**Background**

A maker of wafer process tools needs a tilt-out handler for one open 200 mm wafer cassette, to work inside a vacuum load lock. At the door an operator sets the cassette down with its wafers on edge. The robot takes them lying flat, through a gate 21° off the door's direction. A lift shaft then indexes the unit slot by slot.

**Goals**

- Turn the cassette 88° and 21° between the two places, with the cassette's middle at least 380 mm from the lift axis for loading.
- Upright, hold the cassette down with at least 15 N; for loading, leave it at least 2 mm of passage.
- Keep 3 mm clear around the wafers.
- Show the host's light beam that a cassette is present, by a movement of at least 2.5 mm.
- Last 200,000 exchanges.
- 150 units a year, at a works cost under €6,000.

**Constraints**

- Cassette: 212 mm wide, 203.2 long, 136.5 over its feet, 3 kg full. The front of its H-bar is 146.5 from the feet.
- Lift shaft: 44 mm, with a flat 20.5 from its axis and a 90° conical nose. The unit must level by ±0.5° on it.
- No power, cable or pipe. The host's cams supply all motion and are cut to our axes. They take four followers 27 mm in diameter and 14.5 wide, two a side, 72 apart, with mid-planes 344.5 apart. The swing cam only pushes toward the door.
- If it leaves the tilt cams loaded, the unit must come to rest within 5° of the loading position.
- At the gate: at most 400 mm wide, 360 deep, 490 high; 22 kg.
- A hand may lean on any outside part with 75 N.
- Vacuum to 1e-5 mbar, nitrogen venting, 15 to 60 °C. No common grease, paint or trapped gas.

**Design reasoning**

Sizes are in mm: X across, Y from the tilt axis toward the robot, Z up from the base's underside.

## Two turns, and where their axes go

The cassette must turn over and also travel out. A tilt axis low on the door side does both: it stands 158 behind the lift axis, and the cassette's middle is 211 above it.

| Choice | Taken | Weighed against it | Why that loses |
|---|---|---|---|
| Tilt axis | low, door side | through the cassette's middle | the cassette turns on the spot, and 380 is asked |
| Swing axis | hinge at the side, X -163, Y 177 | pivot on the lift axis | reaches 158 + 205 = 363; the side hinge reaches 423 |
| Hold-down | weights | springs | springs also press during loading, so they need a latch |
| Frame | milled from solid | castings | pores hold gas |
| Weights | aluminium, 41 thick | stainless, 14 thick | slower to mill, and saves width that is not needed |

So a base carries a yoke, and the yoke carries a cradle. The 360 depth leaves 219 behind the lift axis once the base's front has taken 141. That holds the tilt axis and the sensing behind it.

Most of the unit is aluminium. In steel the frame would weigh nearly three times as much and break the 22 kg limit.

## Rollers that may each carry everything

Tilted out, about 12 kg of cradle and 3 kg of cassette hang 0.2 m from the axis: 15 × 9.81 × 0.2 = 29.4, taken as 30 N m. The yoke swings freely, so one rear roller may take it all: 30 / 0.0725 = 414 N. I use 450 N, to include the return spring's pull.

Each roller is a PEEK ESD tyre on two 698 bearings. A 1.5 rib between the bearings keeps the tyre from walking off. A hand on the tilted-out hood adds 75 × 0.35 = 26 N m, which makes 450 + 26 / 0.0725 = 809 N. At the stud's 8 mm journal, bored for its M5 screw, the stress is then 809 × 6.25 / 42.6 = 119 MPa, and about 270 at the 0.25 root radius; 17-4PH yields near 725.

The studs are pressed 0.045 tight into the cheeks. At 60 °C the aluminium outgrows the steel by 0.005, which leaves 0.04. But the fit alone loads the bore to about 300 MPa, past 6061-T6's yield of 276, so the interference and the grip it leaves must be worked out again. The front stud has only 7.5 of cheek to hold it.

The tilt bearings slide in their seats with 0.2 end play, of which 60 °C takes 0.15. No screw clamps through the balls.

## Off the cams

Two hooks under the cradle land on PEEK buttons in the yoke's horns at 90°, 2° past loading. They act 44 from the axis: 30 / 0.044 = 682 N, or 341 N each. With the weight added, each F608 tilt bearing carries about 350 N.

The hinge fares worse. The load then hangs 0.41 m from it, and its bearings are 117 apart: with the yoke's own weight, about 560 N each. The loaded cradle must therefore be let down by hand, never dropped. When it leaves the cams by itself no hand is there, and the need to come to rest within 5° is missed: before release the unit must get a damper, fit for vacuum, that slows the fall, and must survive a loaded drop. The model still lacks this damper. From its balance the loaded cradle's centre, about 0.12 m ahead of the axis and 0.2 m above it, sinks 0.11 m to the stops, which frees 15 × 9.81 × 0.11 = 16 J. Still to be worked out are how the damper takes this up without common oil or grease, where it sits between yoke and cradle, and what load it leaves on the hooks and the hinge. The damper may resist only while the cradle sinks outward; on the way back it would add to the 414 N on a rear roller.

## Coming home without a cam

A return spring draws the yoke against a button in the base's wall: 49 stretch × 0.43 N/mm = 21 N, on a lever of 196, gives 4.2 N m. A dowel in a slotted strap ends the swing at 21°. Swung out, the spring pulls 50 N, and its hooks bend at 50 × 9 / 0.785 = 573 MPa before the curvature is counted. These hooks are one of the places that may limit life.

## Finding the cassette's place

The cassette comes down between flared rails 212.6 apart. Posts with 45° slopes, 138 apart at the feet, centre it. The slopes pass 103.6 from the wafers' centre.

The H-bar slides up a 15° ramp and drops behind a 25° flank, 2.5 high. Upright, sliding out takes (30 + 18) × tan 25° = 22 N before friction.

## Pressing only when upright

Beside the cassette the 400 width leaves 94 a side, enough for an arm and a weight. Each weight is centred fore and aft on its wheel, so nearly all of its 8.5 N reaches the cassette. With arm and wheel it comes to about 9 N.

The weight hangs 8.5 below the wheel's axis. Tilted out, this offset swings the wheel up and holds it clear. The wheels are bare 63000 bearings, which saves a tyre.

The wheel axle's tip meets both stops in one 14.2 hole in the pivot block. The cassette passes close beneath, so only 1.66 of wall is left there.

The hood carries the pressers. It is 5 thick, to bear a hand on one weight.

## Telling the beam

Each foot pushes a pin 3 back. Either pin rocks a hanging flag whose own weight returns it, so no wiring is needed.

## Materials and processes

At 150 a year, milling, turning and laser cutting need no moulds or dies. Inside corners follow the cutters' radii. Holes go through or are vented.

| Pieces | Material | Process |
|---|---|---|
| Base, yoke, cradle, brackets, stop hooks | aluminium 6061-T6, bare | milling; bearing bores reamed in line |
| Hub | the same, nickel plated | turning, milling |
| Deck, posts, pivot blocks, presser arms, weights, flag bail | the same, nickel plated | milling |
| Tray, strap, flag blade, hood | stainless 304, 1.5 / 3 / 1.5 / 5 | laser; all but the strap bent |
| Rails, H-bar stop, clamp bar | stainless 304 | milling |
| Hinge pin, tilt axle, roller studs | 17-4PH | turning, grinding |
| Pivot shafts, wheel axles | 17-4PH | turning |
| Spacers, spring posts, pin caps | stainless 304 | turning; thin spacers ground |
| Springs | stainless wire | coiling |
| Buttons, bushes, sensing pins; tyres | PEEK; PEEK ESD | turning |
| Rest pad; flag pad | PEEK; PEI | milling |

Bought: shielded stainless bearings with PFPE vacuum grease, and stainless fasteners, most of the socket-head screws drilled through.

## Building it up

1. Fit dowels and clamp bar to the hub, then the base and the jack screws.
2. Slide in the yoke; fit hinge pin, bearings, strap and return spring.
3. Press the studs into the cradle and add the hooks. Lower it behind its place, then move it forward and down. Fit axle, clips, bearings and rollers.
4. Add deck, tray, rails and H-bar stop.
5. Fit each post with its pin and bracket, then mount it; hang the flag.
6. Build the pressers on the hood and screw it to the posts. Slots give 3 up or down.

## Check

| Target | Verdict |
|---|---|
| 88° and 21° | met; stops at 90° and 21° |
| 380 from the lift axis | met, 423 to the cassette's middle |
| Hold-down 15 N | met by calculation, about 18 N |
| Passage 2 | met, 2.6 left for the cassette between the stop's crest and the lifted wheels |
| Wafers 3 clear | not shown; 3.6 at the posts, but 3.06 with the feet's play all to one side. Tolerances are to be summed, and the slopes set back if they take more than 0.06 |
| Beam 2.5 | met, 3 |
| Levelling ±0.5° | met, about 0.65° before the 2 gap under the base closes |
| Lift shaft | met; 44.06 bore, 90° cone, bar on the flat |
| Cam followers | met; four, 27 × 14.5, 72 apart, mid-planes 344.5 apart |
| Rest within 5° off the cams | missed; 2° only if let down by hand, and a drop needs the damper and then a test |
| 400 × 360 × 490 | met without the damper, 362 × 324 × 441; room for it is still to be checked |
| 22 kg | 18 to 19 kg estimated without the damper; to be weighed with it |
| 75 N hand | to be tested, also with 809 N on one tyre |
| 200,000 exchanges | to be tested; spring hooks and front studs first |
| Vacuum, 60 °C | to be tested |
| €6,000 | not costed, and must be before release; aluminium weights, bare bearings as wheels and mould-free processes serve it |

Weak spots still open:

- The 1.66 wall sees about 225 N from a hand on a weight's rear edge, and an estimated 500 to 700 N if a presser is lifted and let go. I expect yield near 900 N, which a drop test must confirm; a thinner axle tip in a smaller hole would leave more wall.
- Nothing refuses a cassette put in end for end. The buyer must say whether his loading rules this out; if not, the nest needs a key.
- One foot alone moves the flag, so it does not prove that the cassette sits square. I have to ask the buyer whether both feet must count, which would take a second flag.

design.py (build123d, millimetres) builds the pieces and their assembly, and ends with product, the parts list, where each made piece names the folder of its shop programs. Its other words: bodies: what moves as one, the first standing still; joins: how the copies of a body hold; joints: a tree, each at 0 in the pose drawn; holds_by: the pair that keeps a setting, or hand, or load; stops: copies that meet at the end of a range; followers: pushed along until they touch; springs: their two ends; order: each copy with the way it comes from, and how far; show: about six seconds of the product at work; stands: false if it is held, hung or bolted down; mounted: what a wall, door or bench holds; part_of: the larger machine; carries: the load of its use; yearly: how many are made in a year; spec: the ratings, loads, sizes and flows of such a product; drives: what moves each axis; tools: tool points with their payload. Part 1 of 3:

FILE: design.py
"""Tilt-out handler for a 200 mm wafer cassette in a vacuum load lock.

Sizes are in the service frame: X across, Y from the tilt axis toward the robot, Z up from the base's underside."""

from math import acos, atan2, cos, degrees, radians, sin, tan

from build123d import *


# Fasteners and bearings
JACK_D, JACK_L = 6.35, 19.05  # 1/4-28 UNF x 3/4
CLAMP_D, CLAMP_SCREW_L = 9.525, 63.5  # 3/8-16 UNC x 2 1/2
PITCH = {3: 0.5, 4: 0.7, 5: 0.8, 6: 1.0, JACK_D: 0.907, CLAMP_D: 1.588}
RELIEF = {4: (3, 2.5)}  # thread relief: diameter, width
CLEAR = {3: 3.4, 4: 4.5, 5: 5.5, 6: 6.6, CLAMP_D: 10.3}
CAP_HEAD = {3: (5.5, 2.5), 4: (7, 3), 5: (8.5, 4), 6: (10, 5), JACK_D: (9.5, 4.76), CLAMP_D: (14.3, 7.94)}  # head, key
FLAT_HEAD = {4: (8.96, 2.5), 5: (11.2, 3)}  # ISO 10642: head, key
CROSS_HEAD_D = 9.3  # ISO 7046 M5
BUTTON_HEAD = (7.6, 2.2, 2.5)  # ISO 7380 M4: head, height, key
WASHER = {4: (4.3, 9, 0.8), 5: (5.3, 12, 1), 6: (6.4, 12, 1.6)}  # bore, outside, thickness
LOCK_WASHER = {4: (4.1, 7.6, 0.9), 5: (5.1, 9.2, 1.2), CLAMP_D: (9.8, 14, 3.2)}  # the same, pressed flat
CLAMP_KNURL = (40, 0.25, 7)  # on the clamp screws' heads: grooves, depth, length
BEARING = {608: (8, 12.5, 22, 7), 698: (8, 11.5, 19, 6), 689: (9, 11.5, 17, 5), 63000: (10, 14.8, 26, 12)}  # bore, inner ring, outside, width
FLANGE = {608: (25, 1.5), 689: (19, 1.1)}  # F608 and F689 need no shoulder, so each pair sits in one reamed bore
MAIN_BORE, _, MAIN_D, MAIN_W = BEARING[608]
ROLLER_BORE, _, ROLLER_SEAT_D, ROLLER_BEARING_W = BEARING[698]
JOURNAL_D, _, BLOCK_SEAT_D, BLOCK_BEARING_W = BEARING[689]
WHEEL_BORE, _, _, WHEEL_W = BEARING[63000]
MAIN_SEAT, BLOCK_SEAT = MAIN_W - FLANGE[608][1], BLOCK_BEARING_W - FLANGE[689][1]
FLANGE_SINK_D = 26
WASHER_T = WASHER[4][2]
WASHERS_T = WASHER_T + LOCK_WASHER[4][2]
RING_CHAMFER = 0.3
HEAD_CONE = 2  # a shaft ends so far inside the bearing that a countersunk screw holds
RING_SHOULDER_D, RING_NOSE = 11, 1  # touches only the inner ring of a 608 or 698
END_THREAD = 11  # M5 in the end of a journal
SLIP = 0.02  # comes off a shaft that slides into its bore
SNUG = 0.01  # comes off the seat of a pressed outer ring (M7)
TIGHT = 0.02  # comes off a dowel's hole
BUSH_PRESS, TYRE_PRESS = 0.04, 0.08  # interference of the PEEK pieces; at 60 C a tyre loses 0.03 of it
END_PLAY = 0.2  # between each pair of flanged bearings, so that no screw clamps through the balls; 60 C takes 0.15 of the tilt's
MAIN_SEAT_D = MAIN_D + 0.01  # G7: the F608s slide in by hand, and their flanges keep them
E_CLIP = (12, 23, 1.3)  # DIN 6799: groove, outside, thickness
STOP_BUTTON, HOME_BUTTON = ((10, 3), (5, 6)), ((5.5, 1), (3, 5))  # PEEK, head and stem: diameter, length
EDGE = 0.5
VENT_D = 2
SCREW_VENT = 0.25  # bore of a vented screw, in diameters
CORNER_R = {6: 3.5, 8: 4.5, 12: 6.5, 16: 8.5, 20: 10.5}  # inside corners, by the diameter of their cutter

# Hub: clamps on the load lock's lift shaft, 44 with one flat
HUB_Y = 158
LEVEL_GAP = 2
DISC_D, DISC_T = 175, 10
BOSS_D, HUB_H, BOSS_FILLET = 86, 43, 3  # height
LIFT_SHAFT_D, LIFT_SHAFT_FLAT = 44, 20.5
SOCKET_D = LIFT_SHAFT_D + 0.06  # slides onto the shaft; masked from the nickel
SOCKET_DEPTH = 30  # to the 90 degree cone that sits on the shaft's nose
CLAMP_NIP = 0.5  # the bar meets the flat so far before it meets the hub
CLAMP_L, CLAMP_T, CLAMP_H = 77, 18.5, 20
CLAMP_SCREW_X, CLAMP_SEAT_Y, CLAMP_SEAT_D = 30, -29.5, 15
PULL_R, PULL_ANGLE, PULL_SINK_D = 82, 90, 8
JACK_R, JACK_ANGLE = 80.5, 82.5
JACK_NUT = (12.7, 6)  # across flats, height
HUB_DOWEL_X, DOWEL_D = 80.5, 4

# Base
BASE_T, BASE_FRONT, BASE_ARC_R = 12, 261, 141
BASE_LEFT, BASE_RIGHT = -163.5, 164
BASE_WAIST, NOTCH_Y, NOTCH_R, BASE_BLEND_R = 99, 189, 15, 12
TONGUE_Y, TONGUE_LEFT, TONGUE_RIGHT = 40, -63.5, 80.5
TONGUE = [(-BASE_WAIST, 131, 3), (TONGUE_LEFT, 87, 8), (TONGUE_LEFT, TONGUE_Y, 3), (TONGUE_RIGHT, TONGUE_Y, 3), (TONGUE_RIGHT, 121, CORNER_R[12]), (90.5, 121), (BASE_WAIST, 130)]
HORN = [(BASE_RIGHT, 268.5), (158.5, 268.5), (147, BASE_FRONT, CORNER_R[20])]
PILLAR_X, PILLAR_Y, PILLAR_TOP = 143, 246, 112.5
BASE_WALL_T, LOW_WALL_TOP = 6, 60
HINGE_WALL_ROOT_Y, HINGE_WALL_KINK_Y, HINGE_WALL_ANGLE, RAMP_Y = 195.5, 235, 17, (202, 228)
CENTRE_HOLE_D = 20.5
HOME_X, HOME_Z, HOME_VENT_D = BASE_RIGHT - BASE_WALL_T / 2, 8, 1  # the button on which the swing ends

# Swing hinge
HINGE_X, HINGE_Y, SWING = -163, 177, 21
LUG_R, LUG_GAP, LUG_TOP, LUG_SINK = 17.5, (14, 112), 127, 3
KNUCKLE_R, KNUCKLE_Z, KNUCKLE_SCREW_Z = 12, (20, 107), (47, 81)
CLEVIS_Y = HINGE_Y + KNUCKLE_R + 1.5
HINGE_SPACER_D = 21
LUG_SEAT = LUG_SINK + MAIN_SEAT
HINGE_PIN_Z = LUG_SEAT - MAIN_W + HEAD_CONE

# Yoke
YOKE_Z, YOKE_FRONT, YOKE_REAR = (2, 20), 157, -19.5
YOKE_TIP_X, YOKE_HIP, YOKE_REAR_X = 163, (121.5, -8), 99
YOKE_INSIDE = [(145, YOKE_FRONT), (122.5, 138.5), (95, 36, 8), (-81, 36, 8), (-115, 170.5), (-134.5, 185), (-143, HINGE_Y)]
GUSSET_X, GUSSET_TOP, GUSSET_T, GUSSET_FRONT = 155, 123.5, {1: 15, -1: 20}, {1: 155, -1: YOKE_FRONT}
GUSSET_SLOPE = {1: (70, 143), -1: (42, 126)}  # y at its foot and at its top
GUSSET_HEAD_Z = (110, GUSSET_TOP - STOP_BUTTON[0][1])  # over the cheek's sweep, the right gusset is as wide as the rest screw's button
YOKE_RIB_Y, YOKE_RIB_TOP, YOKE_BOSS_X, YOKE_BOSS_TOP = (-10.5, 15), 36, (112, YOKE_HIP[0]), 42

# Swing limit and return spring
STRAP_R, STRAP_W, STRAP_T = 222, 20, 3
STRAP_ROOT_ANGLE, STOP_ANGLE, STOP_DOWEL_D, STOP_DOWEL_DEPTH, STRAP_SLOT_W = -42.7, -34, 6, 7, 7
STRAP_SCREW_STEP = 50
BASE_POST, BASE_POST_BOSS_D = (52, 221), 16
SPRING_POST_AF, SPRING_POST_H, SPRING_NECK, SPRING_POST_THREAD = 8, 11, (4, 3), 10  # the coil passes 2.5 over the strap
RETURN_WIRE, RETURN_D, RETURN_COILS, RETURN_HOOK_ARC = 2, 20, 56, 185  # 0.43 N/mm; wound just open, so that it has no initial tension and can be cleaned
RETURN_FREE = 158  # between the middles of the hooks' wire; 21 N and 4.2 N m at home; swung out 50 N, and 650 MPa in the hooks

# Tilt axis and cradle
TILT_Z, TILT, LOADING_TILT = 26, 90, 88  # the load lock's cams hold the cradle 2 degrees short of its own stop
TILT_AXLE_D = 14
CLIP_PLAY, CLIP_SEAT_D = 0.1, 24  # an E-clip outside each boss locates the axle
AXLE_SCREW_X, AXLE_SCREW_L, AXLE_FLAT = -20, 8, (10, 6)  # the flat's length, and its distance from the axis
RIB_WINDOW = (70, 16)  # parts the axle's bore into two seats and vents it
CRADLE_X, CRADLE_TOP, CRADLE_UNDER, CRADLE_FRONT, CRADLE_REAR = 163.5, 133, 121, 121, 13
CHEEK_GAP, CHEEK_TIP_X, CHEEK_REAR, CHEEK_BOTTOM = 2.5, 156, 16, 7
CHEEK_KINK_Y, CHEEK_STEP_Y, CHEEK_BROW_Z, CHEEK_NOSE_ANGLE, CHEEK_BLEND_R = 39, (55, 65.5), 119, 20, 12
EYE_R, EYE_X, EYE_COVE_R, TILT_BEARING_X = 18, (134, 152), 10, 143
SIGHT_D, SIGHT_Y, SIGHT_Z = 18, (40, 94), 69
LIP_X, LIP_Y, LIP_BOTTOM = 136, (0.5, CRADLE_REAR), 100

# Tilt stop: two hooks under the bridge catch two horns on the yoke
STOP_X, STOP_LEVER = 48, 44
STOP_HORN_W, STOP_HORN_Z = 14, (TILT_Z + STOP_LEVER - 9, TILT_Z + STOP_LEVER + 7)  # its upright face, under the flag's bail
HOOK_T, HOOK_TOE, HOOK_LEG_Y, HOOK_FOOT_Y = 12, (37.5, 15), (55, 70), (25, 63)  # toe: y of its tip, z of its sole
HOOK_ANKLE_Z, HOOK_KNEE_Z, HOOK_HEEL = 106, 50, 12
HOOK_SCREW_Y, HOOK_THREAD = (32, 56), 11

# Cam rollers
ROLLER_Y, ROLLER_D, ROLLER_W, ROLLER_X = (72.5, 144.5), 27, 14.5, 165
ROLLER_CHAMFER, ROLLER_LUG_R = 1.5, 10
ROLLER_RIB, ROLLER_RIB_D, ROLLER_SPACER_D = 1.5, 12, 11.5  # the spacer is as wide as the rib, and lies centred in it
TYRE_SEATS = (ROLLER_W - ROLLER_BEARING_W - ROLLER_RIB, ROLLER_BEARING_W)  # depths, inner and outer
TYRE_LEAD = (0.3, 0.7)  # lead-in of each seat: a side, deep
STUD_COLLAR_D, STUD_RIM, STUD_FILLET, STUD_ROOT_R = 15, 0.8, 1.2, 0.25
STUD_SHANK_D, STUD_SHANK_L, STUD_PRESS = 10, (17, 7.5), 0.045  # rear and front; ground, and still tight in the aluminium at 60 C
ROLLER_FACE_X = ROLLER_X + ROLLER_W
STUD_SHOULDER_X, STUD_TIP_X = ROLLER_FACE_X - 2 * ROLLER_BEARING_W - ROLLER_RIB, ROLLER_FACE_X - HEAD_CONE

# Deck, tray, rails, H-bar stop
DECK_T, DECK_REAR, DECK_FRONT, DECK_X, DECK_COVE_R = 9, 123.5, 266, 140, 8
DECK_EAR_Y, DECK_EAR_X = 155.5, (-156, 161)
WING_X, WING_REAR, WING_ROOT = 154, 248, (138, 261.5)  # the wings reach out over the base's pillars
DECK_NOSE_X = 122
TENON_W, TENON_REAR, TENON_R, TENON_PAD = 100, 75, CORNER_R[12], 9
TENON_PLAY, MORTISE_RIM, MORTISE_MOUTH_R = 0.3, 10, 2.5
TENON_SCREWS = [(x, y) for x in (-36, 36) for y in (86, 111)]
TENON_SINK_D, TENON_SINK, RAIL_SINK_D, RAIL_SINK = 10, 5.5, 6.5, 4  # counterbores
REST_SCREW = (152, 150)
REST_PAD, REST_PAD_STEP, REST_HOLE_SINK_D = (-147, 141), 16, 6
REST_PAD_SIZE, REST_PAD_SINK, REST_PAD_PLAY = (13.6, 29, 3), 0.2, 0.2
SEAT_Z, SEAT_W, SEAT_REAR, SEAT_CHAMFER = 135, 122, 136, 6
TRAY_T, TRAY_X, TRAY_REAR, TRAY_BEND_Y, TRAY_BEND_R = 1.5, 135.5, 12, 271.5, 2
TRAY_LIP, TRAY_LIP_ANGLE, TRAY_LIP_CHAMFER, TRAY_LIP_R = 27.5, 30, 22, 6
WINDOW_W, WINDOW_FRONT, WINDOW_R = 124, 274.5, 10
TRAY_HOLE = {3: 4, 4: 5}  # coarse, for the laser
TRAY_TOP = CRADLE_TOP + TRAY_T
RAIL_X, RAIL_Y, RAIL_H = (106.3, 128.5), (143, 269), 8.5  # 200 mm cassette, 212 wide
RAIL_MOUTH_X, RAIL_LEAD_Y, RAIL_R, RAIL_PLAY, GUIDE_CHAMFER = 121, 232, 1.5, 0.3, 0.8
RAIL_SCREWS = [(117, 160), (120, 240)]
HBAR_L, HBAR_R, HBAR_Y, HBAR_SPARE_Y, HBAR_SCREW_X = 116, 5, 204, (167, 221), 49
HBAR_FLANK_Y = 194.5  # front of the seated cassette's H-bar, 146.5 from its feet; the spare holes take other cassettes' stops
HBAR_W, HBAR_RISE, HBAR_RAMPS = 21.5, 2.5, (25, 15)
HBAR_SINK, HBAR_TOE, HBAR_PLAY, HBAR_SCREW_SINK = 1.5, 0.2, 0.1, 0.8  # its pocket takes the ramps' toes under the seat

# Posts and their brackets
HEADROOM = 3.5
POST_TOP, POST_REAR, POST_FRONT = 340 + HEADROOM, 37, 131.5
POST_X, POST_FLANK_X, POST_LIP_X, POST_CREST_X = (69, 87), 111, 124.5, 120  # 200 mm cassette, 136.5 over its feet
POST_FLANK_Y, POST_COVE_R, POST_LIP_R, POST_CREST_R = (84, 92), 12, 1.5, 4
LEDGE_X, LEDGE_Y = 58, 48
HEEL_REAR, HEEL_TOP = 7, 159.5
TAB_T, TAB_SCREWS = 5.5, [(111, y) for y in (57.5, 75)]
TAB_FILLET = 5  # left by the ball mill
POST_DOWEL, POST_DOWEL_DEPTH = (95, 66.5), 8
BRACKET_X, BRACKET_Y = (115.5, 121.5), (85, 122)
BRACKET_SCREW_Y, BRACKET_SCREW_Z = 100, (162, 243, 324)
FOOT_X, FOOT_REAR, FOOT_T, FOOT_SCREWS = TRAY_X, -2, 7.5, [(126.5, y) for y in (22, 66.5, 111)]

# Cassette sensing: two pins rock a hanging flag
SENSE_X, SENSE_Z, SENSE_STROKE = 64.5, 151, 3
SENSE_BORE, SENSE_FLOOR_Y, SENSE_HEAD_L, SENSE_SHOULDER_D, SENSE_STEM_D = 7, 20, 13, 5.2, 4
SENSE_WIRE, SENSE_SPRING_D, SENSE_COILS, SENSE_FREE = 0.4, 6.4, 20, 25  # 0.35 to 0.5 N: an empty cassette works both pins and the flag
SENSE_FITTED = LEDGE_Y + SENSE_STROKE - SENSE_HEAD_L - SENSE_FLOOR_Y
SENSE_GUIDE_D = SENSE_STEM_D + 0.2
CAP_D, CAP_L = 12, 11
CAP_BORE, CAP_GRIP = SENSE_STEM_D + 0.1, 7  # the stem reaches so far into the cap
CAP_PIN_D, CAP_PIN_L, CAP_PIN_AT = 1.5, 10, 3
FLAG_Y, FLAG_Z, FLAG_EAR_X, FLAG_EAR_R = -11, 115, (124, 133), 7
BAIL_X, HANGER_W, HANGER_TOP = (134, 146), 13, 128
BAIL_W, BAIL_Z, BAIL_SHOULDER, BAIL_EDGE = 21, (82, 97), 4, 1.5
FLAG_AXLE_D, FLAG_AXLE_L, FLAG_HEAD_D, FLAG_PLAY = 5, 8, 9, 0.2
BUSH_D, BUSH_FLANGE_D = 8, 11
BLADE_X, BLADE_TOP, BLADE_T, BLADE_CHAMFER, BLADE_SCREW_X, BLADE_SCREW_Y = 112, 152.5, 1.5, 2, (-90, 0, 90), -13
FLAG_STOP_X, FLAG_STOP_Z, FLAG_STOP_L, FLAG_SWING = -140, 124, 25, 5
PAD_SIZE, PAD_Z, PAD_SCREW_STEP, PAD_SINK_D, PAD_SINK = (10, 27, 10), 116, 13.5, 6, 3

# Hood and gravity pressers: a 200 mm cassette, 203.2 long, has 206 from the H-bar stop's crest to the blocks, and 205.8 to the lifted wheels
HOOD_X, HOOD_FRONT, HOOD_TOP, HOOD_BEND_R, HOOD_CHAMFER = 90, 245, 369 + HEADROOM, 6.5, 8.5
HOOD_T = 5
HOOD_FLANGE_Z, HOOD_FLANGE_X = (299, 317), 62
HOOD_SCREWS = [(x, z) for x in (-76, 76) for z in (319, 335)]
HOOD_SLOT = (CLEAR[4] + 6, CLEAR[4])  # 3 up or down sets the wheels over the cassette, with the bend 0.8 degrees off
BLOCK_X, BLOCK_W, BLOCK_Y, BLOCK_CHAMFER = 73, 36, (207, 263), (11.5, 12.5)
BLOCK_UNDER = 10.5  # below the axis
BLOCK_REAR_CHAMFER, BLOCK_VENT_D, BLOCK_VENT_RISE = 9, 3, 2
BLOCK_SCREW_Y, BLOCK_SCREW_STEP = 235.5, 18
PRESSER_Y, PRESSER_Z, PRESSER_LIFT, PRESSER_DROP = 244, 350.5 + HEADROOM, 6, 21
SHAFT_D, SHAFT_VENT_X = 11, 105
SHAFT_SPIGOT_D = 8
SHAFT_VENT_ANGLE, AXLE_VENT_ANGLE = 20, 125  # from the front, over the top
ARM_X, ARM_T, ARM_W, ARM_STEP, ARM_END, ARM_CHAMFER, ARM_SINK_D = 115, 9.5, 18, 22.5, 10, (12, 6), 5.5
WHEEL_X, TAIL_D, COLLAR, AXLE_VENT_X = 102, 8.5, (11.5, 1.5), 98.5
TAIL_X, TAIL_TIP = 81, (6, 10.5)  # the tail's end, inside the block: diameter, length
WHEEL_SPACER_D = 13
WEIGHT_SIDE, WEIGHT_T, WEIGHT_R, WEIGHT_EDGE, WEIGHT_SAG = 89, 41, 8, 1.5, 8.5
WEIGHT_COUNTERBORE = (8.5, 5)

# Places that follow from the sizes
HINGE = Vector(HINGE_X, HINGE_Y)
YOKE_POST = HINGE + Vector(STRAP_R, 0).rotate(Axis.Z, STRAP_ROOT_ANGLE)
STRAP_SCREW = YOKE_POST - Vector(STRAP_SCREW_STEP, 0)
STOP_DOWEL = HINGE + Vector(STRAP_R, 0).rotate(Axis.Z, STOP_ANGLE)
STRAP_TOP = YOKE_Z[1] + STRAP_T
RETURN_Z = STRAP_TOP + SPRING_POST_H + SPRING_NECK[1] / 2
RETURN_WAY = (Vector(BASE_POST) - YOKE_POST).normalized()
RETURN_HOOK = (SPRING_NECK[0] + RETURN_WIRE) / 2  # each hook lies behind its post's neck
RETURN_ENDS = [at + RETURN_WAY * way * RETURN_HOOK + Vector(0, 0, RETURN_Z) for at, way in ((YOKE_POST, -1), (Vector(BASE_POST), 1))]
RETURN_FITTED = (RETURN_ENDS[1] - RETURN_ENDS[0]).length
YOKE_TAPER = (YOKE_TIP_X - YOKE_HIP[0]) / (YOKE_FRONT - YOKE_HIP[1])
WALL_END_Y = YOKE_FRONT + HOME_BUTTON[0][1]
STOP_HORN_Y, STOP_Z = -STOP_BUTTON[0][1], TILT_Z + STOP_LEVER
REST_VENT_Z = GUSSET_HEAD_Z[1] - STOP_BUTTON[1][1] - EDGE
HOOK_SCREWS = [(s * STOP_X, y) for s in (-1, 1) for y in HOOK_SCREW_Y]
CLIP_X = YOKE_BOSS_X[1] + CLIP_PLAY
TILT_AXLE_X = TILT_BEARING_X + MAIN_W - HEAD_CONE
CLIP_GROOVES = [(TILT_AXLE_X + s * (CLIP_X - 0.05), TILT_AXLE_X + s * (CLIP_X + E_CLIP[2])) for s in (-1, 1)]
CLAMP_Y, CLAMP_Z = LIFT_SHAFT_FLAT - CLAMP_NIP, -HUB_H + CLAMP_H / 2
POST_H, POST_KNEE_Y = POST_TOP - TRAY_TOP, POST_FRONT - (POST_CREST_X - POST_X[0])
DECK_UNDER, SEAT_H = CRADLE_TOP - DECK_T, SEAT_Z - CRADLE_TOP
RAIL_TOP = TRAY_TOP + RAIL_H
HBAR_T, HBAR_SPAN = HBAR_SINK + HBAR_RISE, (HBAR_FLANK_Y - HBAR_Y, HBAR_FLANK_Y + HBAR_W - HBAR_Y)
SENSE_L = LEDGE_Y + SENSE_STROKE - HEEL_REAR + CAP_GRIP
REST_PAD_SCREWS = [(REST_PAD[0], REST_PAD[1] + k * REST_PAD_STEP / 2) for k in (-1, 1)]
REST_PAD_TOP = GUSSET_TOP + REST_PAD_SIZE[2]
BLADE_Y = (FLAG_Y - HANGER_W / 2 - 1, HEEL_REAR - CAP_L)
PAD_Y = LIP_Y[0] + PAD_SIZE[0] / 2
PAD_SCREW_Z = (PAD_Z - PAD_SCREW_STEP / 2, PAD_Z + PAD_SCREW_STEP / 2)
BLOCK_BEARING_X = (BLOCK_X - BLOCK_W / 2 + BLOCK_SEAT - BLOCK_BEARING_W, BLOCK_X + BLOCK_W / 2 - BLOCK_SEAT)
BLOCK_SCREWS = [(s * BLOCK_X + k * BLOCK_SCREW_STEP / 2, BLOCK_SCREW_Y) for s in (-1, 1) for k in (-1, 1)]
STOP_HOLE_D = round(TAIL_TIP[0] + 2 * ARM_STEP * sin(radians(PRESSER_DROP / 2)), 1)  # the tip and its travel; the wall under it is 1.66
SHAFT_X = (BLOCK_BEARING_X[0] - END_PLAY, ARM_X + ARM_T - EDGE)
LYING = Pos(0, 0, FLAG_STOP_L - LIP_Y[0]) * Rot(90, 0, 0)

SIDES = (-1, 1)  # left, right
ABOVE = (Align.CENTER, Align.CENTER, Align.MIN)
BELOW = (Align.CENTER, Align.CENTER, Align.MAX)
X, Y, Z = Vector(1, 0, 0), Vector(0, 1, 0), Vector(0, 0, 1)


def plan(z=0):
    return Plane.XY.offset(z)


def flank(x=0):
    return Plane.YZ.offset(x)


def facing(way, *at):
    """A place whose z axis points that way."""
    return Plane(origin=Vector(*at), x_dir=Y if abs(way.X) > 0.99 else Z.cross(way) if abs(way.Z) < 0.99 else X, z_dir=way).location


def outline(*corners):
    """A closed outline; a third number rounds its corner."""
    points = [c[:2] for c in corners]
    clockwise = sum(a[0] * b[1] - a[1] * b[0] for a, b in zip(points, points[1:] + points[:1])) < 0
    with BuildSketch() as sketch:
        Polygon(*(points[::-1] if clockwise else points), align=None)
        for u, v, radius in (c for c in corners if len(c) == 3):
            fillet(sketch.vertices().sort_by_distance((u, v, 0))[0], radius)
    return sketch.sketch


def symmetric(*corners):
    """The corners of one half, then those of the other."""
    return [*corners, *[(-c[0], *c[1:]) for c in reversed(corners)]]


def span(u, v, radius=0):
    """A rectangle from u[0] to u[1] and from v[0] to v[1]."""
    return outline(*[(u[i], v[k], radius) if radius else (u[i], v[k]) for i, k in ((0, 0), (1, 0), (1, 1), (0, 1))])


def stepped(*steps, bore_d=0, lead=0.3):
    """The half section of a turned piece: (diameter, length) from z = 0 up, with a lead-in at both ends."""
    corners, z = [], 0
    for d, length in steps:
        corners += [(d / 2, z), (d / 2, z + length)]
        z += length
    first, last = corners[0][0], corners[-1][0]
    return Plane.XZ * outline((bore_d / 2, 0), (first - lead, 0), (first, lead), *corners[1:-1], (last, z - lead), (last - lead, z), (bore_d / 2, z))


def bore(d, depth):
    Cylinder(d / 2, depth, align=BELOW, mode=Mode.SUBTRACT)


def countersink(d):
    Cone(0, d / 2, d / 2, align=BELOW, mode=Mode.SUBTRACT)


def tap_blind(size, depth):
    bore(size, depth)
    bore(size - PITCH[size], depth + 3 * PITCH[size])


def button_hole(button):
    """Diameter and depth of the blind hole for a button's stem."""
    d, length = button[1]
    return d, length + VENT_D


def yoke_side(y):
    """Half the yoke's width at y."""
    return YOKE_HIP[0] + YOKE_TAPER * (y - YOKE_HIP[1])


def yoke_y(x):
    """Where the yoke's half width is x."""
    return YOKE_HIP[1] + (x - YOKE_HIP[0]) / YOKE_TAPER


def head_rise(bearing_bore, head=FLAT_HEAD[5][0]):
    """How far a countersunk M5 stands out of the inner ring that it holds."""
    return (head - bearing_bore) / 2 - RING_CHAMFER


# ---------------------------------------------------------------- hub and base


def make_hub():
    """Levelling disc and shaft clamp; origin in the middle of the face toward the base."""
    with BuildPart() as hub:
        r_hole, r_bore, r_boss, r_disc = CENTRE_HOLE_D / 2, SOCKET_D / 2, BOSS_D / 2, DISC_D / 2
        socket = [(r_bore, -HUB_H), (r_bore, SOCKET_DEPTH - HUB_H), (r_hole, SOCKET_DEPTH - HUB_H + r_bore - r_hole), (r_hole, 0)]
        revolve(Plane.XZ * outline((r_disc, 0), (r_disc, -DISC_T), (r_boss, -DISC_T, BOSS_FILLET), (r_boss, -HUB_H), *socket), Axis.Z)
        rims = hub.edges().filter_by(GeomType.CIRCLE)
        chamfer(rims.group_by(Axis.Z)[0] + rims.group_by(SortBy.RADIUS)[-1], EDGE)
        extrude(plan(-HUB_H) * span((-r_boss, r_boss), (CLAMP_Y, r_disc)), CLAMP_H + EDGE, mode=Mode.SUBTRACT)
        with Locations(*[facing(Y, s * CLAMP_SCREW_X, CLAMP_SEAT_Y, CLAMP_Z) for s in SIDES]):
            Hole(CLEAR[CLAMP_D] / 2)
            bore(CLAMP_SEAT_D, r_boss)
        with Locations((0, 0, -DISC_T)):
            with PolarLocations(JACK_R, 3, JACK_ANGLE):
                Hole(JACK_D / 2)
            with PolarLocations(PULL_R, 3, PULL_ANGLE), Locations(Rot(180, 0, 0)):
                Hole(6 / 2)
                countersink(PULL_SINK_D)
            with PolarLocations(HUB_DOWEL_X, 2), Locations(Rot(180, 0, 0)):
                Hole((DOWEL_D - TIGHT) / 2)
                countersink(DOWEL_D + 1)
    return hub.part


def make_clamp_bar():
    """Two screws, at 10 N m, draw it against the lift shaft's flat; z along the screws."""
    with BuildPart() as bar:
        Box(CLAMP_L, CLAMP_H, CLAMP_T, align=ABOVE)
        chamfer(bar.edges().filter_by(Axis.Z), 1)
        with GridLocations(2 * CLAMP_SCREW_X, 0, 2, 1):
            Hole(CLAMP_D / 2)
    return bar.part


def make_base():
    """A floor with the hinge's clevis on the left, and a low wall that stops the yoke on the right."""
    tangent = HINGE + Vector(LUG_R, 0).rotate(Axis.Z, 180 - HINGE_WALL_ANGLE)
    lug_in, wall_in = HINGE_X + LUG_R, BASE_RIGHT - BASE_WALL_T
    cove = CORNER_R[20]
    left_side = [(BASE_LEFT, BASE_FRONT), (BASE_LEFT, HINGE_WALL_KINK_Y, cove), (tangent.X, tangent.Y), (lug_in, HINGE_Y)]
    with BuildPart() as base:
        with BuildSketch() as floor:
            add(outline(
                (BASE_RIGHT, WALL_END_Y), *HORN, *left_side, (lug_in, NOTCH_Y, BASE_BLEND_R), (-BASE_WAIST, NOTCH_Y, NOTCH_R),
                *TONGUE, (BASE_WAIST, NOTCH_Y, NOTCH_R), (wall_in, NOTCH_Y, NOTCH_R), (wall_in, WALL_END_Y)))
            with BuildSketch():
                with Locations((0, HUB_Y)):
                    Circle(BASE_ARC_R)
                split(bisect_by=Plane.XZ.offset(-BASE_FRONT), keep=Keep.BOTTOM)
            fillet([v for v in floor.vertices() if abs(v.Y - BASE_FRONT) < 0.01 and abs(v.X) < BASE_WAIST], BASE_BLEND_R)
        extrude(amount=BASE_T)
        # hinge wall and clevis
        with BuildSketch():
            thin = BASE_LEFT + BASE_WALL_T
            add(outline(*left_side, (lug_in, HINGE_WALL_ROOT_Y), (thin, RAMP_Y[1], cove), (thin, PILLAR_Y, cove), (-PILLAR_X, PILLAR_Y), (-PILLAR_X, BASE_FRONT)))
            with Locations(HINGE):
                Circle(LUG_R)
        extrude(amount=LUG_TOP)
        ramp = outline((RAMP_Y[0], LUG_TOP), (RAMP_Y[1], PILLAR_TOP, cove), (BASE_FRONT, PILLAR_TOP), (BASE_FRONT, LUG_TOP))
        extrude(flank() * ramp, 2 * HINGE_X, mode=Mode.SUBTRACT)
        extrude(flank() * span((YOKE_FRONT, CLEVIS_Y), LUG_GAP), 2 * HINGE_X, mode=Mode.SUBTRACT)
        # the yoke hangs on the upper bearing's flange
        with Locations(facing(Z, HINGE_X, HINGE_Y, LUG_TOP)):
            bore(FLANGE_SINK_D, LUG_SINK)
        with Locations(facing(-Z, HINGE_X, HINGE_Y, 0)):
            bore(FLANGE_SINK_D, LUG_SINK + END_PLAY)
        with Locations(HINGE):
            Hole(MAIN_SEAT_D / 2)
        # low wall and its pillar
        with BuildSketch():
            add(floor.sketch)
            split(bisect_by=flank(PILLAR_X))
            add(outline((PILLAR_X, YOKE_FRONT), (wall_in, YOKE_FRONT), (wall_in, PILLAR_Y, cove), (PILLAR_X, PILLAR_Y)), mode=Mode.SUBTRACT)
        extrude(amount=PILLAR_TOP)
        extrude(flank() * span((YOKE_FRONT, PILLAR_Y), (LOW_WALL_TOP, PILLAR_TOP)), BASE_RIGHT, mode=Mode.SUBTRACT)
        with Locations(facing(-Y, HOME_X, WALL_END_Y, HOME_Z)):
            bore(*button_hole(HOME_BUTTON))
        # hub fixing
        with Locations((0, HUB_Y)):
            Hole(CENTRE_HOLE_D / 2)
            with PolarLocations(PULL_R, 3, PULL_ANGLE):
                Hole(CLEAR[6] / 2)
            with PolarLocations(HUB_DOWEL_X, 2):
                Hole((DOWEL_D + 0.2) / 2)
        # spring boss and stop dowel, each hole with a vent
        with Locations(BASE_POST):
            Cylinder(BASE_POST_BOSS_D / 2, STRAP_TOP, align=ABOVE)
        with Locations((*BASE_POST, STRAP_TOP)):
            tap_blind(4, SPRING_POST_THREAD + 2)
            Hole(VENT_D / 2)
        with Locations(STOP_DOWEL + Z * BASE_T):
            bore(STOP_DOWEL_D - TIGHT, STOP_DOWEL_DEPTH + VENT_D)
        with Locations(facing(-Y, STOP_DOWEL.X, TONGUE_Y, BASE_T - STOP_DOWEL_DEPTH - EDGE)):
            bore(VENT_D, STOP_DOWEL.Y - TONGUE_Y)
    return base.part


def pressed_button(head, stem, vent=0):
    """A landing face that is pressed into a reamed hole, and can be renewed; origin under its head."""
    with BuildPart() as button:
        revolve(Pos(0, 0, -stem[1]) * stepped((stem[0] + BUSH_PRESS, stem[1]), head, bore_d=vent), Axis.Z)
    return button.part


def make_home_button():
    """In the end of the base's low wall; the yoke's tip rests on it."""
    return pressed_button(*HOME_BUTTON, vent=HOME_VENT_D)


def make_stop_button():
    """One under the rest screw, and one in each horn of the tilt stop."""
    return pressed_button(*STOP_BUTTON)


# ---------------------------------------------------------------- yoke


def make_yoke():
    """Swings on the base by its knuckle, and carries the cradle on its axle and two gussets."""
    with BuildPart() as yoke:
        with BuildSketch(plan(YOKE_Z[0])):
            add(outline(*symmetric((-YOKE_TIP_X, YOKE_FRONT), (-YOKE_HIP[0], YOKE_HIP[1]), (-YOKE_REAR_X, YOKE_REAR)), *YOKE_INSIDE, (HINGE_X, HINGE_Y)))
            with Locations(HINGE):
                Circle(HINGE_Y - YOKE_FRONT, mode=Mode.SUBTRACT)
        extrude(amount=YOKE_Z[1] - YOKE_Z[0])
        for s in SIDES:
            foot, crest = GUSSET_SLOPE[s]
            toe = foot - CORNER_R[16]
            wall = [(s * (yoke_side(y) - t), y) for y, t in ((toe, 0), (GUSSET_FRONT[s], 0), (GUSSET_FRONT[s], GUSSET_T[s]), (toe, GUSSET_T[s]))]
            slope = outline((toe, YOKE_Z[1]), (foot, YOKE_Z[1], CORNER_R[16]), (crest, GUSSET_TOP), (toe, GUSSET_TOP))
            extrude(plan(YOKE_Z[1]) * outline(*wall), GUSSET_TOP - YOKE_Z[1])
            extrude(flank() * slope, s * CRADLE_X, mode=Mode.SUBTRACT)
            relief_top = GUSSET_HEAD_Z[0] if s > 0 else GUSSET_TOP
            extrude(flank(s * GUSSET_X) * span((0, HINGE_Y), (LUG_GAP[0], relief_top)), s * (CRADLE_X - GUSSET_X), mode=Mode.SUBTRACT)
        # seat for the rest screw's button, with a vent
        extrude(plan(GUSSET_HEAD_Z[1]) * span((0, CRADLE_X), (0, HINGE_Y)), GUSSET_TOP - GUSSET_HEAD_Z[1], mode=Mode.SUBTRACT)
        with Locations((*REST_SCREW, GUSSET_HEAD_Z[1])):
            bore(*button_hole(STOP_BUTTON))
        with Locations(facing(Y, REST_SCREW[0], GUSSET_FRONT[1], REST_VENT_Z)):
            bore(VENT_D, GUSSET_FRONT[1] - REST_SCREW[1])
        # knuckle, blended into the left gusset
        root = Vector(GUSSET_T[-1] - YOKE_TIP_X, YOKE_FRONT) - HINGE
        tangent = Vector(KNUCKLE_R, 0).rotate(Axis.Z, degrees(atan2(root.Y, root.X) + acos(KNUCKLE_R / root.length)))
        neck, blend = Vector(0, -KNUCKLE_R), Vector(-GUSSET_X, YOKE_FRONT) - HINGE
        with BuildSketch(Plane(HINGE + Z * KNUCKLE_Z[0])):
            with BuildLine():
                Polyline(blend, root, tangent)
                ThreePointArc(tangent, (-KNUCKLE_R, 0), neck)
                TangentArc(neck, blend, tangent=X)
            make_face()
        extrude(amount=KNUCKLE_Z[1] - KNUCKLE_Z[0])
        with Locations(HINGE):
            Hole(MAIN_BORE / 2)
        with Locations(*[facing(-X, HINGE_X - KNUCKLE_R, HINGE_Y, z) for z in KNUCKLE_SCREW_Z]):
            bore(3, KNUCKLE_R)
        # rear rib with the tilt axle's bore, its end bosses, and the horns that stop the tilted cradle
        (inner, end), (rear, front), (neck_z, horn_top) = YOKE_BOSS_X, YOKE_RIB_Y, STOP_HORN_Z
        extrude(plan(YOKE_Z[1]) * span((-inner, inner), YOKE_RIB_Y), YOKE_RIB_TOP - YOKE_Z[1])
        horn = outline((rear, YOKE_RIB_TOP), (front, YOKE_RIB_TOP), (STOP_HORN_Y, neck_z, CORNER_R[12]), (STOP_HORN_Y, horn_top), (rear, horn_top))
        for s in SIDES:
            extrude(flank(s * inner) * span(YOKE_RIB_Y, (YOKE_Z[1], YOKE_BOSS_TOP)), s * (end - inner))
            extrude(flank(s * STOP_X) * horn, STOP_HORN_W / 2, both=True)
        with Locations(*[facing(Y, s * STOP_X, STOP_HORN_Y, STOP_Z) for s in SIDES]):
            bore(STOP_BUTTON[1][0], STOP_HORN_Y - rear)
        with Locations(*[facing(X * -s, s * end, 0, TILT_Z) for s in SIDES]):
            bore(CLIP_SEAT_D, EYE_X[0] - end)
        with Locations(facing(X, 0, 0, TILT_Z)):
            Hole(TILT_AXLE_D / 2)
        with BuildSketch(plan(TILT_Z - RIB_WINDOW[1] / 2)):
            SlotOverall(*RIB_WINDOW)
        extrude(amount=YOKE_RIB_TOP, mode=Mode.SUBTRACT)
        with Locations(facing(Y, AXLE_SCREW_X, YOKE_RIB_Y[1], TILT_Z)):
            bore(5, YOKE_RIB_Y[1])
        with Locations(YOKE_POST):
            Hole(4 / 2)
        with Locations(STRAP_SCREW + Z * YOKE_Z[1]):
            tap_blind(4, 9)
    return yoke.part


def make_hinge_pin():
    """Fast in the knuckle; a screw at each end clamps an inner ring."""
    length = LUG_TOP - 2 * HINGE_PIN_Z
    with BuildPart() as pin:
        revolve(stepped((MAIN_BORE - SLIP, length)), Axis.Z)
        with Locations(facing(-Z, 0, 0, 0), facing(Z, 0, 0, length)):
            tap_blind(5, END_THREAD)
    return pin.part


def make_hinge_spacer():
    """Its nose, at z = 0, bears on the inner ring."""
    with BuildPart() as spacer:
        revolve(stepped((RING_SHOULDER_D, RING_NOSE), (HINGE_SPACER_D, KNUCKLE_Z[0] - LUG_SEAT - RING_NOSE), bore_d=MAIN_BORE + 0.1), Axis.Z)
    return spacer.part


def make_swing_strap():
    """The base's dowel runs in its slot and ends the swing; origin on the hinge's axis."""
    play = degrees((STRAP_SLOT_W - STOP_DOWEL_D) / 2 / STRAP_R)
    with BuildPart() as strap:
        with BuildSketch():
            with BuildLine(mode=Mode.PRIVATE):
                body = CenterArc((0, 0), STRAP_R, STRAP_ROOT_ANGLE, STOP_ANGLE + SWING - STRAP_ROOT_ANGLE)
                slot = CenterArc((0, 0), STRAP_R, STOP_ANGLE - 4 * play, SWING + 3 * play)
            SlotArc(body, STRAP_W)
            SlotCenterPoint((YOKE_POST + STRAP_SCREW) / 2 - HINGE, STRAP_SCREW - HINGE, STRAP_W - 4)
            SlotArc(slot, STRAP_SLOT_W, mode=Mode.SUBTRACT)
        extrude(amount=STRAP_T)
        with Locations(YOKE_POST - HINGE, STRAP_SCREW - HINGE):
            Hole(CLEAR[4] / 2)
    return strap.part


def make_spring_post():
    """The spring's hook lies in its neck; tightened to 0.8 N m, its hexagon stays seated. Origin under the hexagon."""
    with BuildPart() as post:
        revolve(Pos(0, 0, -SPRING_POST_THREAD) * stepped((4, SPRING_POST_THREAD - RELIEF[4][1]), RELIEF[4], (7, SPRING_POST_H), SPRING_NECK, (7, 2)), Axis.Z)
        with BuildSketch():
            RegularPolygon(SPRING_POST_AF / 2, 6, major_radius=False)
        extrude(amount=SPRING_POST_H)
    return post.part


def make_return_spring():
    """Hooked in both posts' necks, it pulls the yoke against the home button; z = 0 in the middle of a hook's wire."""
    r = (RETURN_D - RETURN_WIRE) / 2
    with BuildPart() as spring:
        with Locations((0, 0, 2 * r)):
            add(make_ring(RETURN_D - 2 * RETURN_WIRE, RETURN_D, RETURN_FITTED - 4 * r))
        for centre, way in ((r, -1), (RETURN_FITTED - r, 1)):
            with BuildLine(Plane.XZ) as hook:
                bow = CenterArc((0, centre), r, 0, way * RETURN_HOOK_ARC)
                Line(bow @ 1, bow @ 1 + (bow % 1) * r)
            with BuildSketch(plan(centre)), Locations((r, 0)):
                Circle(RETURN_WIRE / 2)
            sweep(path=hook.line)
        Cylinder(RETURN_D, RETURN_FITTED, align=ABOVE, mode=Mode.INTERSECT)
    return spring.part


def make_tilt_axle():
    """Two clips locate it in the yoke's rib and a set screw holds its flat; a screw at each end clamps an inner ring."""
    end = [(MAIN_BORE, MAIN_W - HEAD_CONE), (RING_SHOULDER_D, RING_NOSE)]
    with BuildPart() as axle:
        revolve(stepped(*end, (TILT_AXLE_D - SLIP, 2 * (TILT_BEARING_X - RING_NOSE)), *end[::-1]), Axis.Z)
        chamfer(axle.edges().filter_by(GeomType.CIRCLE).group_by(SortBy.RADIUS)[-1], EDGE)
        with Locations(facing(-Z, 0, 0, 0), facing(Z, 0, 0, 2 * TILT_AXLE_X)):
            tap_blind(5, END_THREAD)
        for groove in CLIP_GROOVES:
            revolve(Plane.XZ * span((E_CLIP[0] / 2, TILT_AXLE_D), groove), Axis.Z, mode=Mode.SUBTRACT)
        with Locations((AXLE_FLAT[1], 0, TILT_AXLE_X + AXLE_SCREW_X)):
            Box(TILT_AXLE_D, TILT_AXLE_D, AXLE_FLAT[0], align=(Align.MIN, Align.CENTER, Align.CENTER), mode=Mode.SUBTRACT)
    return axle.part


# ---------------------------------------------------------------- cradle and rollers


def make_cradle():
    """A bridge whose two cheeks follow the yoke's taper and carry the cam rollers."""
    nose = Vector(ROLLER_Y[1], TILT_Z) + Vector(ROLLER_LUG_R, 0).rotate(Axis.Z, CHEEK_NOSE_ANGLE)
    belly = TILT_Z - ROLLER_LUG_R
    with BuildPart() as cradle:
        with BuildSketch(flank()):
            add(outline(
                (LIP_Y[0], CRADLE_TOP), (CRADLE_FRONT, CRADLE_TOP), (CRADLE_FRONT, CHEEK_BROW_Z, CORNER_R[16]), (nose.X, nose.Y), (ROLLER_Y[1], belly),
                (CHEEK_STEP_Y[1], belly, CORNER_R[16]), (CHEEK_STEP_Y[0], CHEEK_BOTTOM), (CHEEK_KINK_Y, CHEEK_BOTTOM), (0, TILT_Z - EYE_R),
                (0, TILT_Z + EYE_R), (CHEEK_REAR, TILT_Z + EYE_R, EYE_COVE_R), (CHEEK_REAR, LIP_BOTTOM, CORNER_R[8]), (LIP_Y[0], LIP_BOTTOM)))
            with Locations((0, TILT_Z)):
                Circle(EYE_R)
            with Locations((ROLLER_Y[1], TILT_Z)):
                Circle(ROLLER_LUG_R)
        extrude(amount=CRADLE_X, both=True)
        extrude(outline(*symmetric((EYE_X[1], YOKE_REAR), (CRADLE_X, CHEEK_KINK_Y), (CRADLE_X, YOKE_FRONT))), CRADLE_TOP, mode=Mode.INTERSECT)
        tip = [(CHEEK_TIP_X, yoke_y(CHEEK_TIP_X - CHEEK_GAP), CHEEK_BLEND_R), (CHEEK_TIP_X, YOKE_FRONT)]
        eye_end = (EYE_X[0], yoke_y(EYE_X[0] - CHEEK_GAP))
        extrude(outline(*symmetric((EYE_X[0], YOKE_REAR), eye_end, *tip)), LIP_BOTTOM, mode=Mode.SUBTRACT)
        extrude(outline(*symmetric((EYE_X[0], LIP_Y[1], CORNER_R[20]), eye_end, *tip)), CRADLE_UNDER, mode=Mode.SUBTRACT)
        # the rear lip's ends, and the flag's ears
        for s in SIDES:
            extrude(flank(s * LIP_X) * span(LIP_Y, (SIGHT_Z, CRADLE_TOP)), s * (CRADLE_X - LIP_X), mode=Mode.SUBTRACT)
            with BuildSketch(flank(s * FLAG_EAR_X[0])):
                add(span((FLAG_Y, LIP_Y[0]), (FLAG_Z - FLAG_EAR_R, FLAG_Z + FLAG_EAR_R)))
                with Locations((FLAG_Y, FLAG_Z)):
                    Circle(FLAG_EAR_R)
                    Circle(4 / 2, mode=Mode.SUBTRACT)
            extrude(amount=s * (FLAG_EAR_X[1] - FLAG_EAR_X[0]))
        with Locations(*[facing(-X, -LIP_X, PAD_Y, z) for z in PAD_SCREW_Z]):
            tap_blind(3, 8)
        # pad and mortise for the deck's tenon
        half = TENON_W / 2
        pad = symmetric((half + MORTISE_RIM, CRADLE_FRONT), (half + MORTISE_RIM, TENON_REAR - MORTISE_RIM, MORTISE_RIM))
        extrude(plan(CRADLE_UNDER) * outline(*pad), -TENON_PAD)
        mortise = symmetric((half + MORTISE_RIM, DECK_REAR), (half + MORTISE_RIM, CRADLE_FRONT), (half, CRADLE_FRONT, MORTISE_MOUTH_R), (half, TENON_REAR, TENON_R))
        extrude(plan(CRADLE_TOP) * outline(*mortise), -DECK_T, mode=Mode.SUBTRACT)
        with Locations(*TENON_SCREWS):
            Hole(5 / 2)
        # holes in the bridge and the cheeks
        with Locations(*[(s * x, y, CRADLE_TOP) for s in SIDES for x, y in FOOT_SCREWS]):
            bore(4, CRADLE_TOP - CRADLE_UNDER)
        with Locations(*[(x, y, CRADLE_TOP) for x, y in HOOK_SCREWS]):
            CounterBoreHole(CLEAR[5] / 2, TENON_SINK_D / 2, TENON_SINK)
        with Locations(*[(s * POST_DOWEL[0], POST_DOWEL[1]) for s in SIDES]):
            Hole((DOWEL_D - TIGHT) / 2)
        with Locations(*[facing(X, 0, y, SIGHT_Z) for y in SIGHT_Y]):
            Hole(SIGHT_D / 2)
        with Locations(facing(X, 0, 0, TILT_Z)):
            Hole(MAIN_SEAT_D / 2)
        with Locations(*[facing(X * s, s * CRADLE_X, 0, TILT_Z) for s in SIDES]):
            bore(FLANGE_SINK_D, CRADLE_X - TILT_BEARING_X - MAIN_SEAT + END_PLAY / 2)
        with Locations(*[facing(X, 0, y, TILT_Z) for y in ROLLER_Y]):
            Hole(STUD_SHANK_D / 2)
    return cradle.part

def make_stop_hook():
    """Hangs under the bridge; fully tilted, its toe lies on a horn's button. x = 0 in its middle."""
    (tip, sole), (throat, back) = HOOK_TOE, HOOK_LEG_Y
    with BuildPart() as hook:
        profile = outline(
            (HOOK_FOOT_Y[0], CRADLE_UNDER), (HOOK_FOOT_Y[0], HOOK_ANKLE_Z), (throat, HOOK_KNEE_Z, CORNER_R[20]), (throat, TILT_Z, CORNER_R[8]),
            (tip, TILT_Z), (tip, sole, 2), (back - HOOK_HEEL, sole), (back, sole + HOOK_HEEL), (back, HOOK_KNEE_Z), (HOOK_FOOT_Y[1], CRADLE_UNDER))
        extrude(flank() * profile, HOOK_T / 2, both=True)
        with Locations(*[(0, y, CRADLE_UNDER) for y in HOOK_SCREW_Y]):
            tap_blind(5, HOOK_THREAD)
        with Locations(*[facing(X, 0, y, CRADLE_UNDER - HOOK_THREAD - VENT_D) for y in HOOK_SCREW_Y]):
            Hole(VENT_D / 2)
    return hook.part


def roller_stud(shank):
    """Shank, blended collar and journal; pressed into the cheek up to its collar, at z = 0. The thread's core runs through as a vent."""
    shoulder, tip = STUD_SHOULDER_X - CRADLE_X, STUD_TIP_X - CRADLE_X
    r_shank, r_collar, r_boss, r_journal = (STUD_SHANK_D + STUD_PRESS) / 2, STUD_COLLAR_D / 2, RING_SHOULDER_D / 2, (ROLLER_BORE - SLIP) / 2
    with BuildPart() as stud:
        revolve(Plane.XZ * outline(
            (0, -shank), (r_shank - RING_CHAMFER, -shank), (r_shank, 2 * RING_CHAMFER - shank), (r_shank, 0), (r_collar, 0), (r_collar, STUD_RIM),
            (r_boss, STUD_RIM, STUD_FILLET), (r_boss, shoulder), (r_journal, shoulder, STUD_ROOT_R), (r_journal, tip - EDGE), (r_journal - EDGE, tip), (0, tip)), Axis.Z)
        with Locations((0, 0, tip)):
            bore(5, END_THREAD)
            Hole((5 - PITCH[5]) / 2)
    return stud.part


def make_rear_roller_stud():
    return roller_stud(STUD_SHANK_L[0])


def make_front_roller_stud():
    return roller_stud(STUD_SHANK_L[1])


def make_roller_tyre():
    """Both bearings are pressed home on the rib between them, which keeps it from walking off."""
    seat, (flare, deep) = ROLLER_SEAT_D - TYRE_PRESS, TYRE_LEAD
    with BuildPart() as tyre:
        Cylinder(ROLLER_D / 2, ROLLER_W, align=ABOVE)
        chamfer(tyre.edges().sort_by(Axis.Z)[0], ROLLER_CHAMFER)
        chamfer(tyre.edges().sort_by(Axis.Z)[-1], EDGE)
        Hole(ROLLER_RIB_D / 2)
        for mouth, depth in zip((facing(-Z, 0, 0, 0), facing(Z, 0, 0, ROLLER_W)), TYRE_SEATS):
            with Locations(mouth):
                bore(seat, depth)
                Cone(seat / 2, seat / 2 + flare, deep, align=BELOW, mode=Mode.SUBTRACT)
    return tyre.part


def make_roller_spacer():
    """Between a roller's inner rings."""
    return make_ring(ROLLER_BORE + 0.1, ROLLER_SPACER_D, ROLLER_RIB)


# ---------------------------------------------------------------- cassette nest


def make_deck():
    """Carries the cassette on a seat that stands through the tray; z = 0 under the tray."""
    half = (TENON_W - TENON_PLAY) / 2
    with BuildPart() as deck:
        extrude(outline(
            *symmetric((-half, DECK_REAR, CORNER_R[8]), (-half, TENON_REAR, TENON_R + 1)),
            (DECK_EAR_X[1], DECK_REAR), (DECK_EAR_X[1], DECK_EAR_Y),
            *symmetric((DECK_X, DECK_EAR_Y, DECK_COVE_R), (DECK_X, WING_REAR, DECK_COVE_R), (WING_X, WING_REAR), (WING_X, DECK_FRONT),
                       (*WING_ROOT, DECK_COVE_R), (DECK_NOSE_X, DECK_FRONT)),
            (DECK_EAR_X[0], DECK_EAR_Y), (DECK_EAR_X[0], DECK_REAR)), -DECK_T)
        with BuildSketch() as seat:
            add(span((-SEAT_W / 2, SEAT_W / 2), (SEAT_REAR, DECK_FRONT)))
            chamfer(seat.vertices(), SEAT_CHAMFER)
        extrude(amount=SEAT_H)
        chamfer(deck.edges().group_by(Axis.Z)[-1], EDGE)
        with BuildSketch(plan(SEAT_H)), Locations((0, HBAR_FLANK_Y + HBAR_W / 2)):
            RectangleRounded(HBAR_L + 2 * HBAR_PLAY, HBAR_W + 2 * HBAR_PLAY, HBAR_R + HBAR_PLAY)
        extrude(amount=-HBAR_SINK, mode=Mode.SUBTRACT)
        with Locations((0, HBAR_Y, SEAT_H - HBAR_SINK), *[(0, y, SEAT_H) for y in HBAR_SPARE_Y]), GridLocations(2 * HBAR_SCREW_X, 0, 2, 1):
            Hole(4 / 2)
            countersink(4 + 2 * EDGE)
        with Locations(REST_SCREW):
            Hole(6 / 2)
        with Locations(*REST_PAD_SCREWS):
            Hole(4 / 2)
            countersink(REST_HOLE_SINK_D)
        # recess for the rest pad, open to the front
        outer, rear, front = 2 * REST_PAD[0] + DECK_X, REST_PAD[1] - REST_PAD_SIZE[1] / 2 - REST_PAD_PLAY, DECK_EAR_Y + DECK_COVE_R
        recess = outline((outer, front), (outer, rear, CORNER_R[8]), (-DECK_X, rear, CORNER_R[8]), (-DECK_X, front))
        extrude(plan(-DECK_T) * recess, REST_PAD_TOP - DECK_UNDER, mode=Mode.SUBTRACT)
        with Locations(*TENON_SCREWS):
            CounterBoreHole(CLEAR[5] / 2, TENON_SINK_D / 2, TENON_SINK)
        with Locations(*[facing(-Z, s * x, y, -DECK_T) for s in SIDES for x, y in RAIL_SCREWS]):
            CounterBoreHole(CLEAR[3] / 2, RAIL_SINK_D / 2, RAIL_SINK)
    return deck.part


def make_rest_pad():
    """Lands on the yoke's left gusset; the screw on the right is set to match it. z = 0 in the deck's recess."""
    width, length, thickness = REST_PAD_SIZE
    with BuildPart() as pad:
        with BuildSketch():
            RectangleRounded(width, length, CORNER_R[8])
        extrude(amount=thickness)
        with Locations((0, 0, thickness)), GridLocations(0, REST_PAD_STEP, 1, 2):
            Hole(CLEAR[4] / 2)
            countersink(FLAT_HEAD[4][0] + 2 * REST_PAD_SINK)
    return pad.part
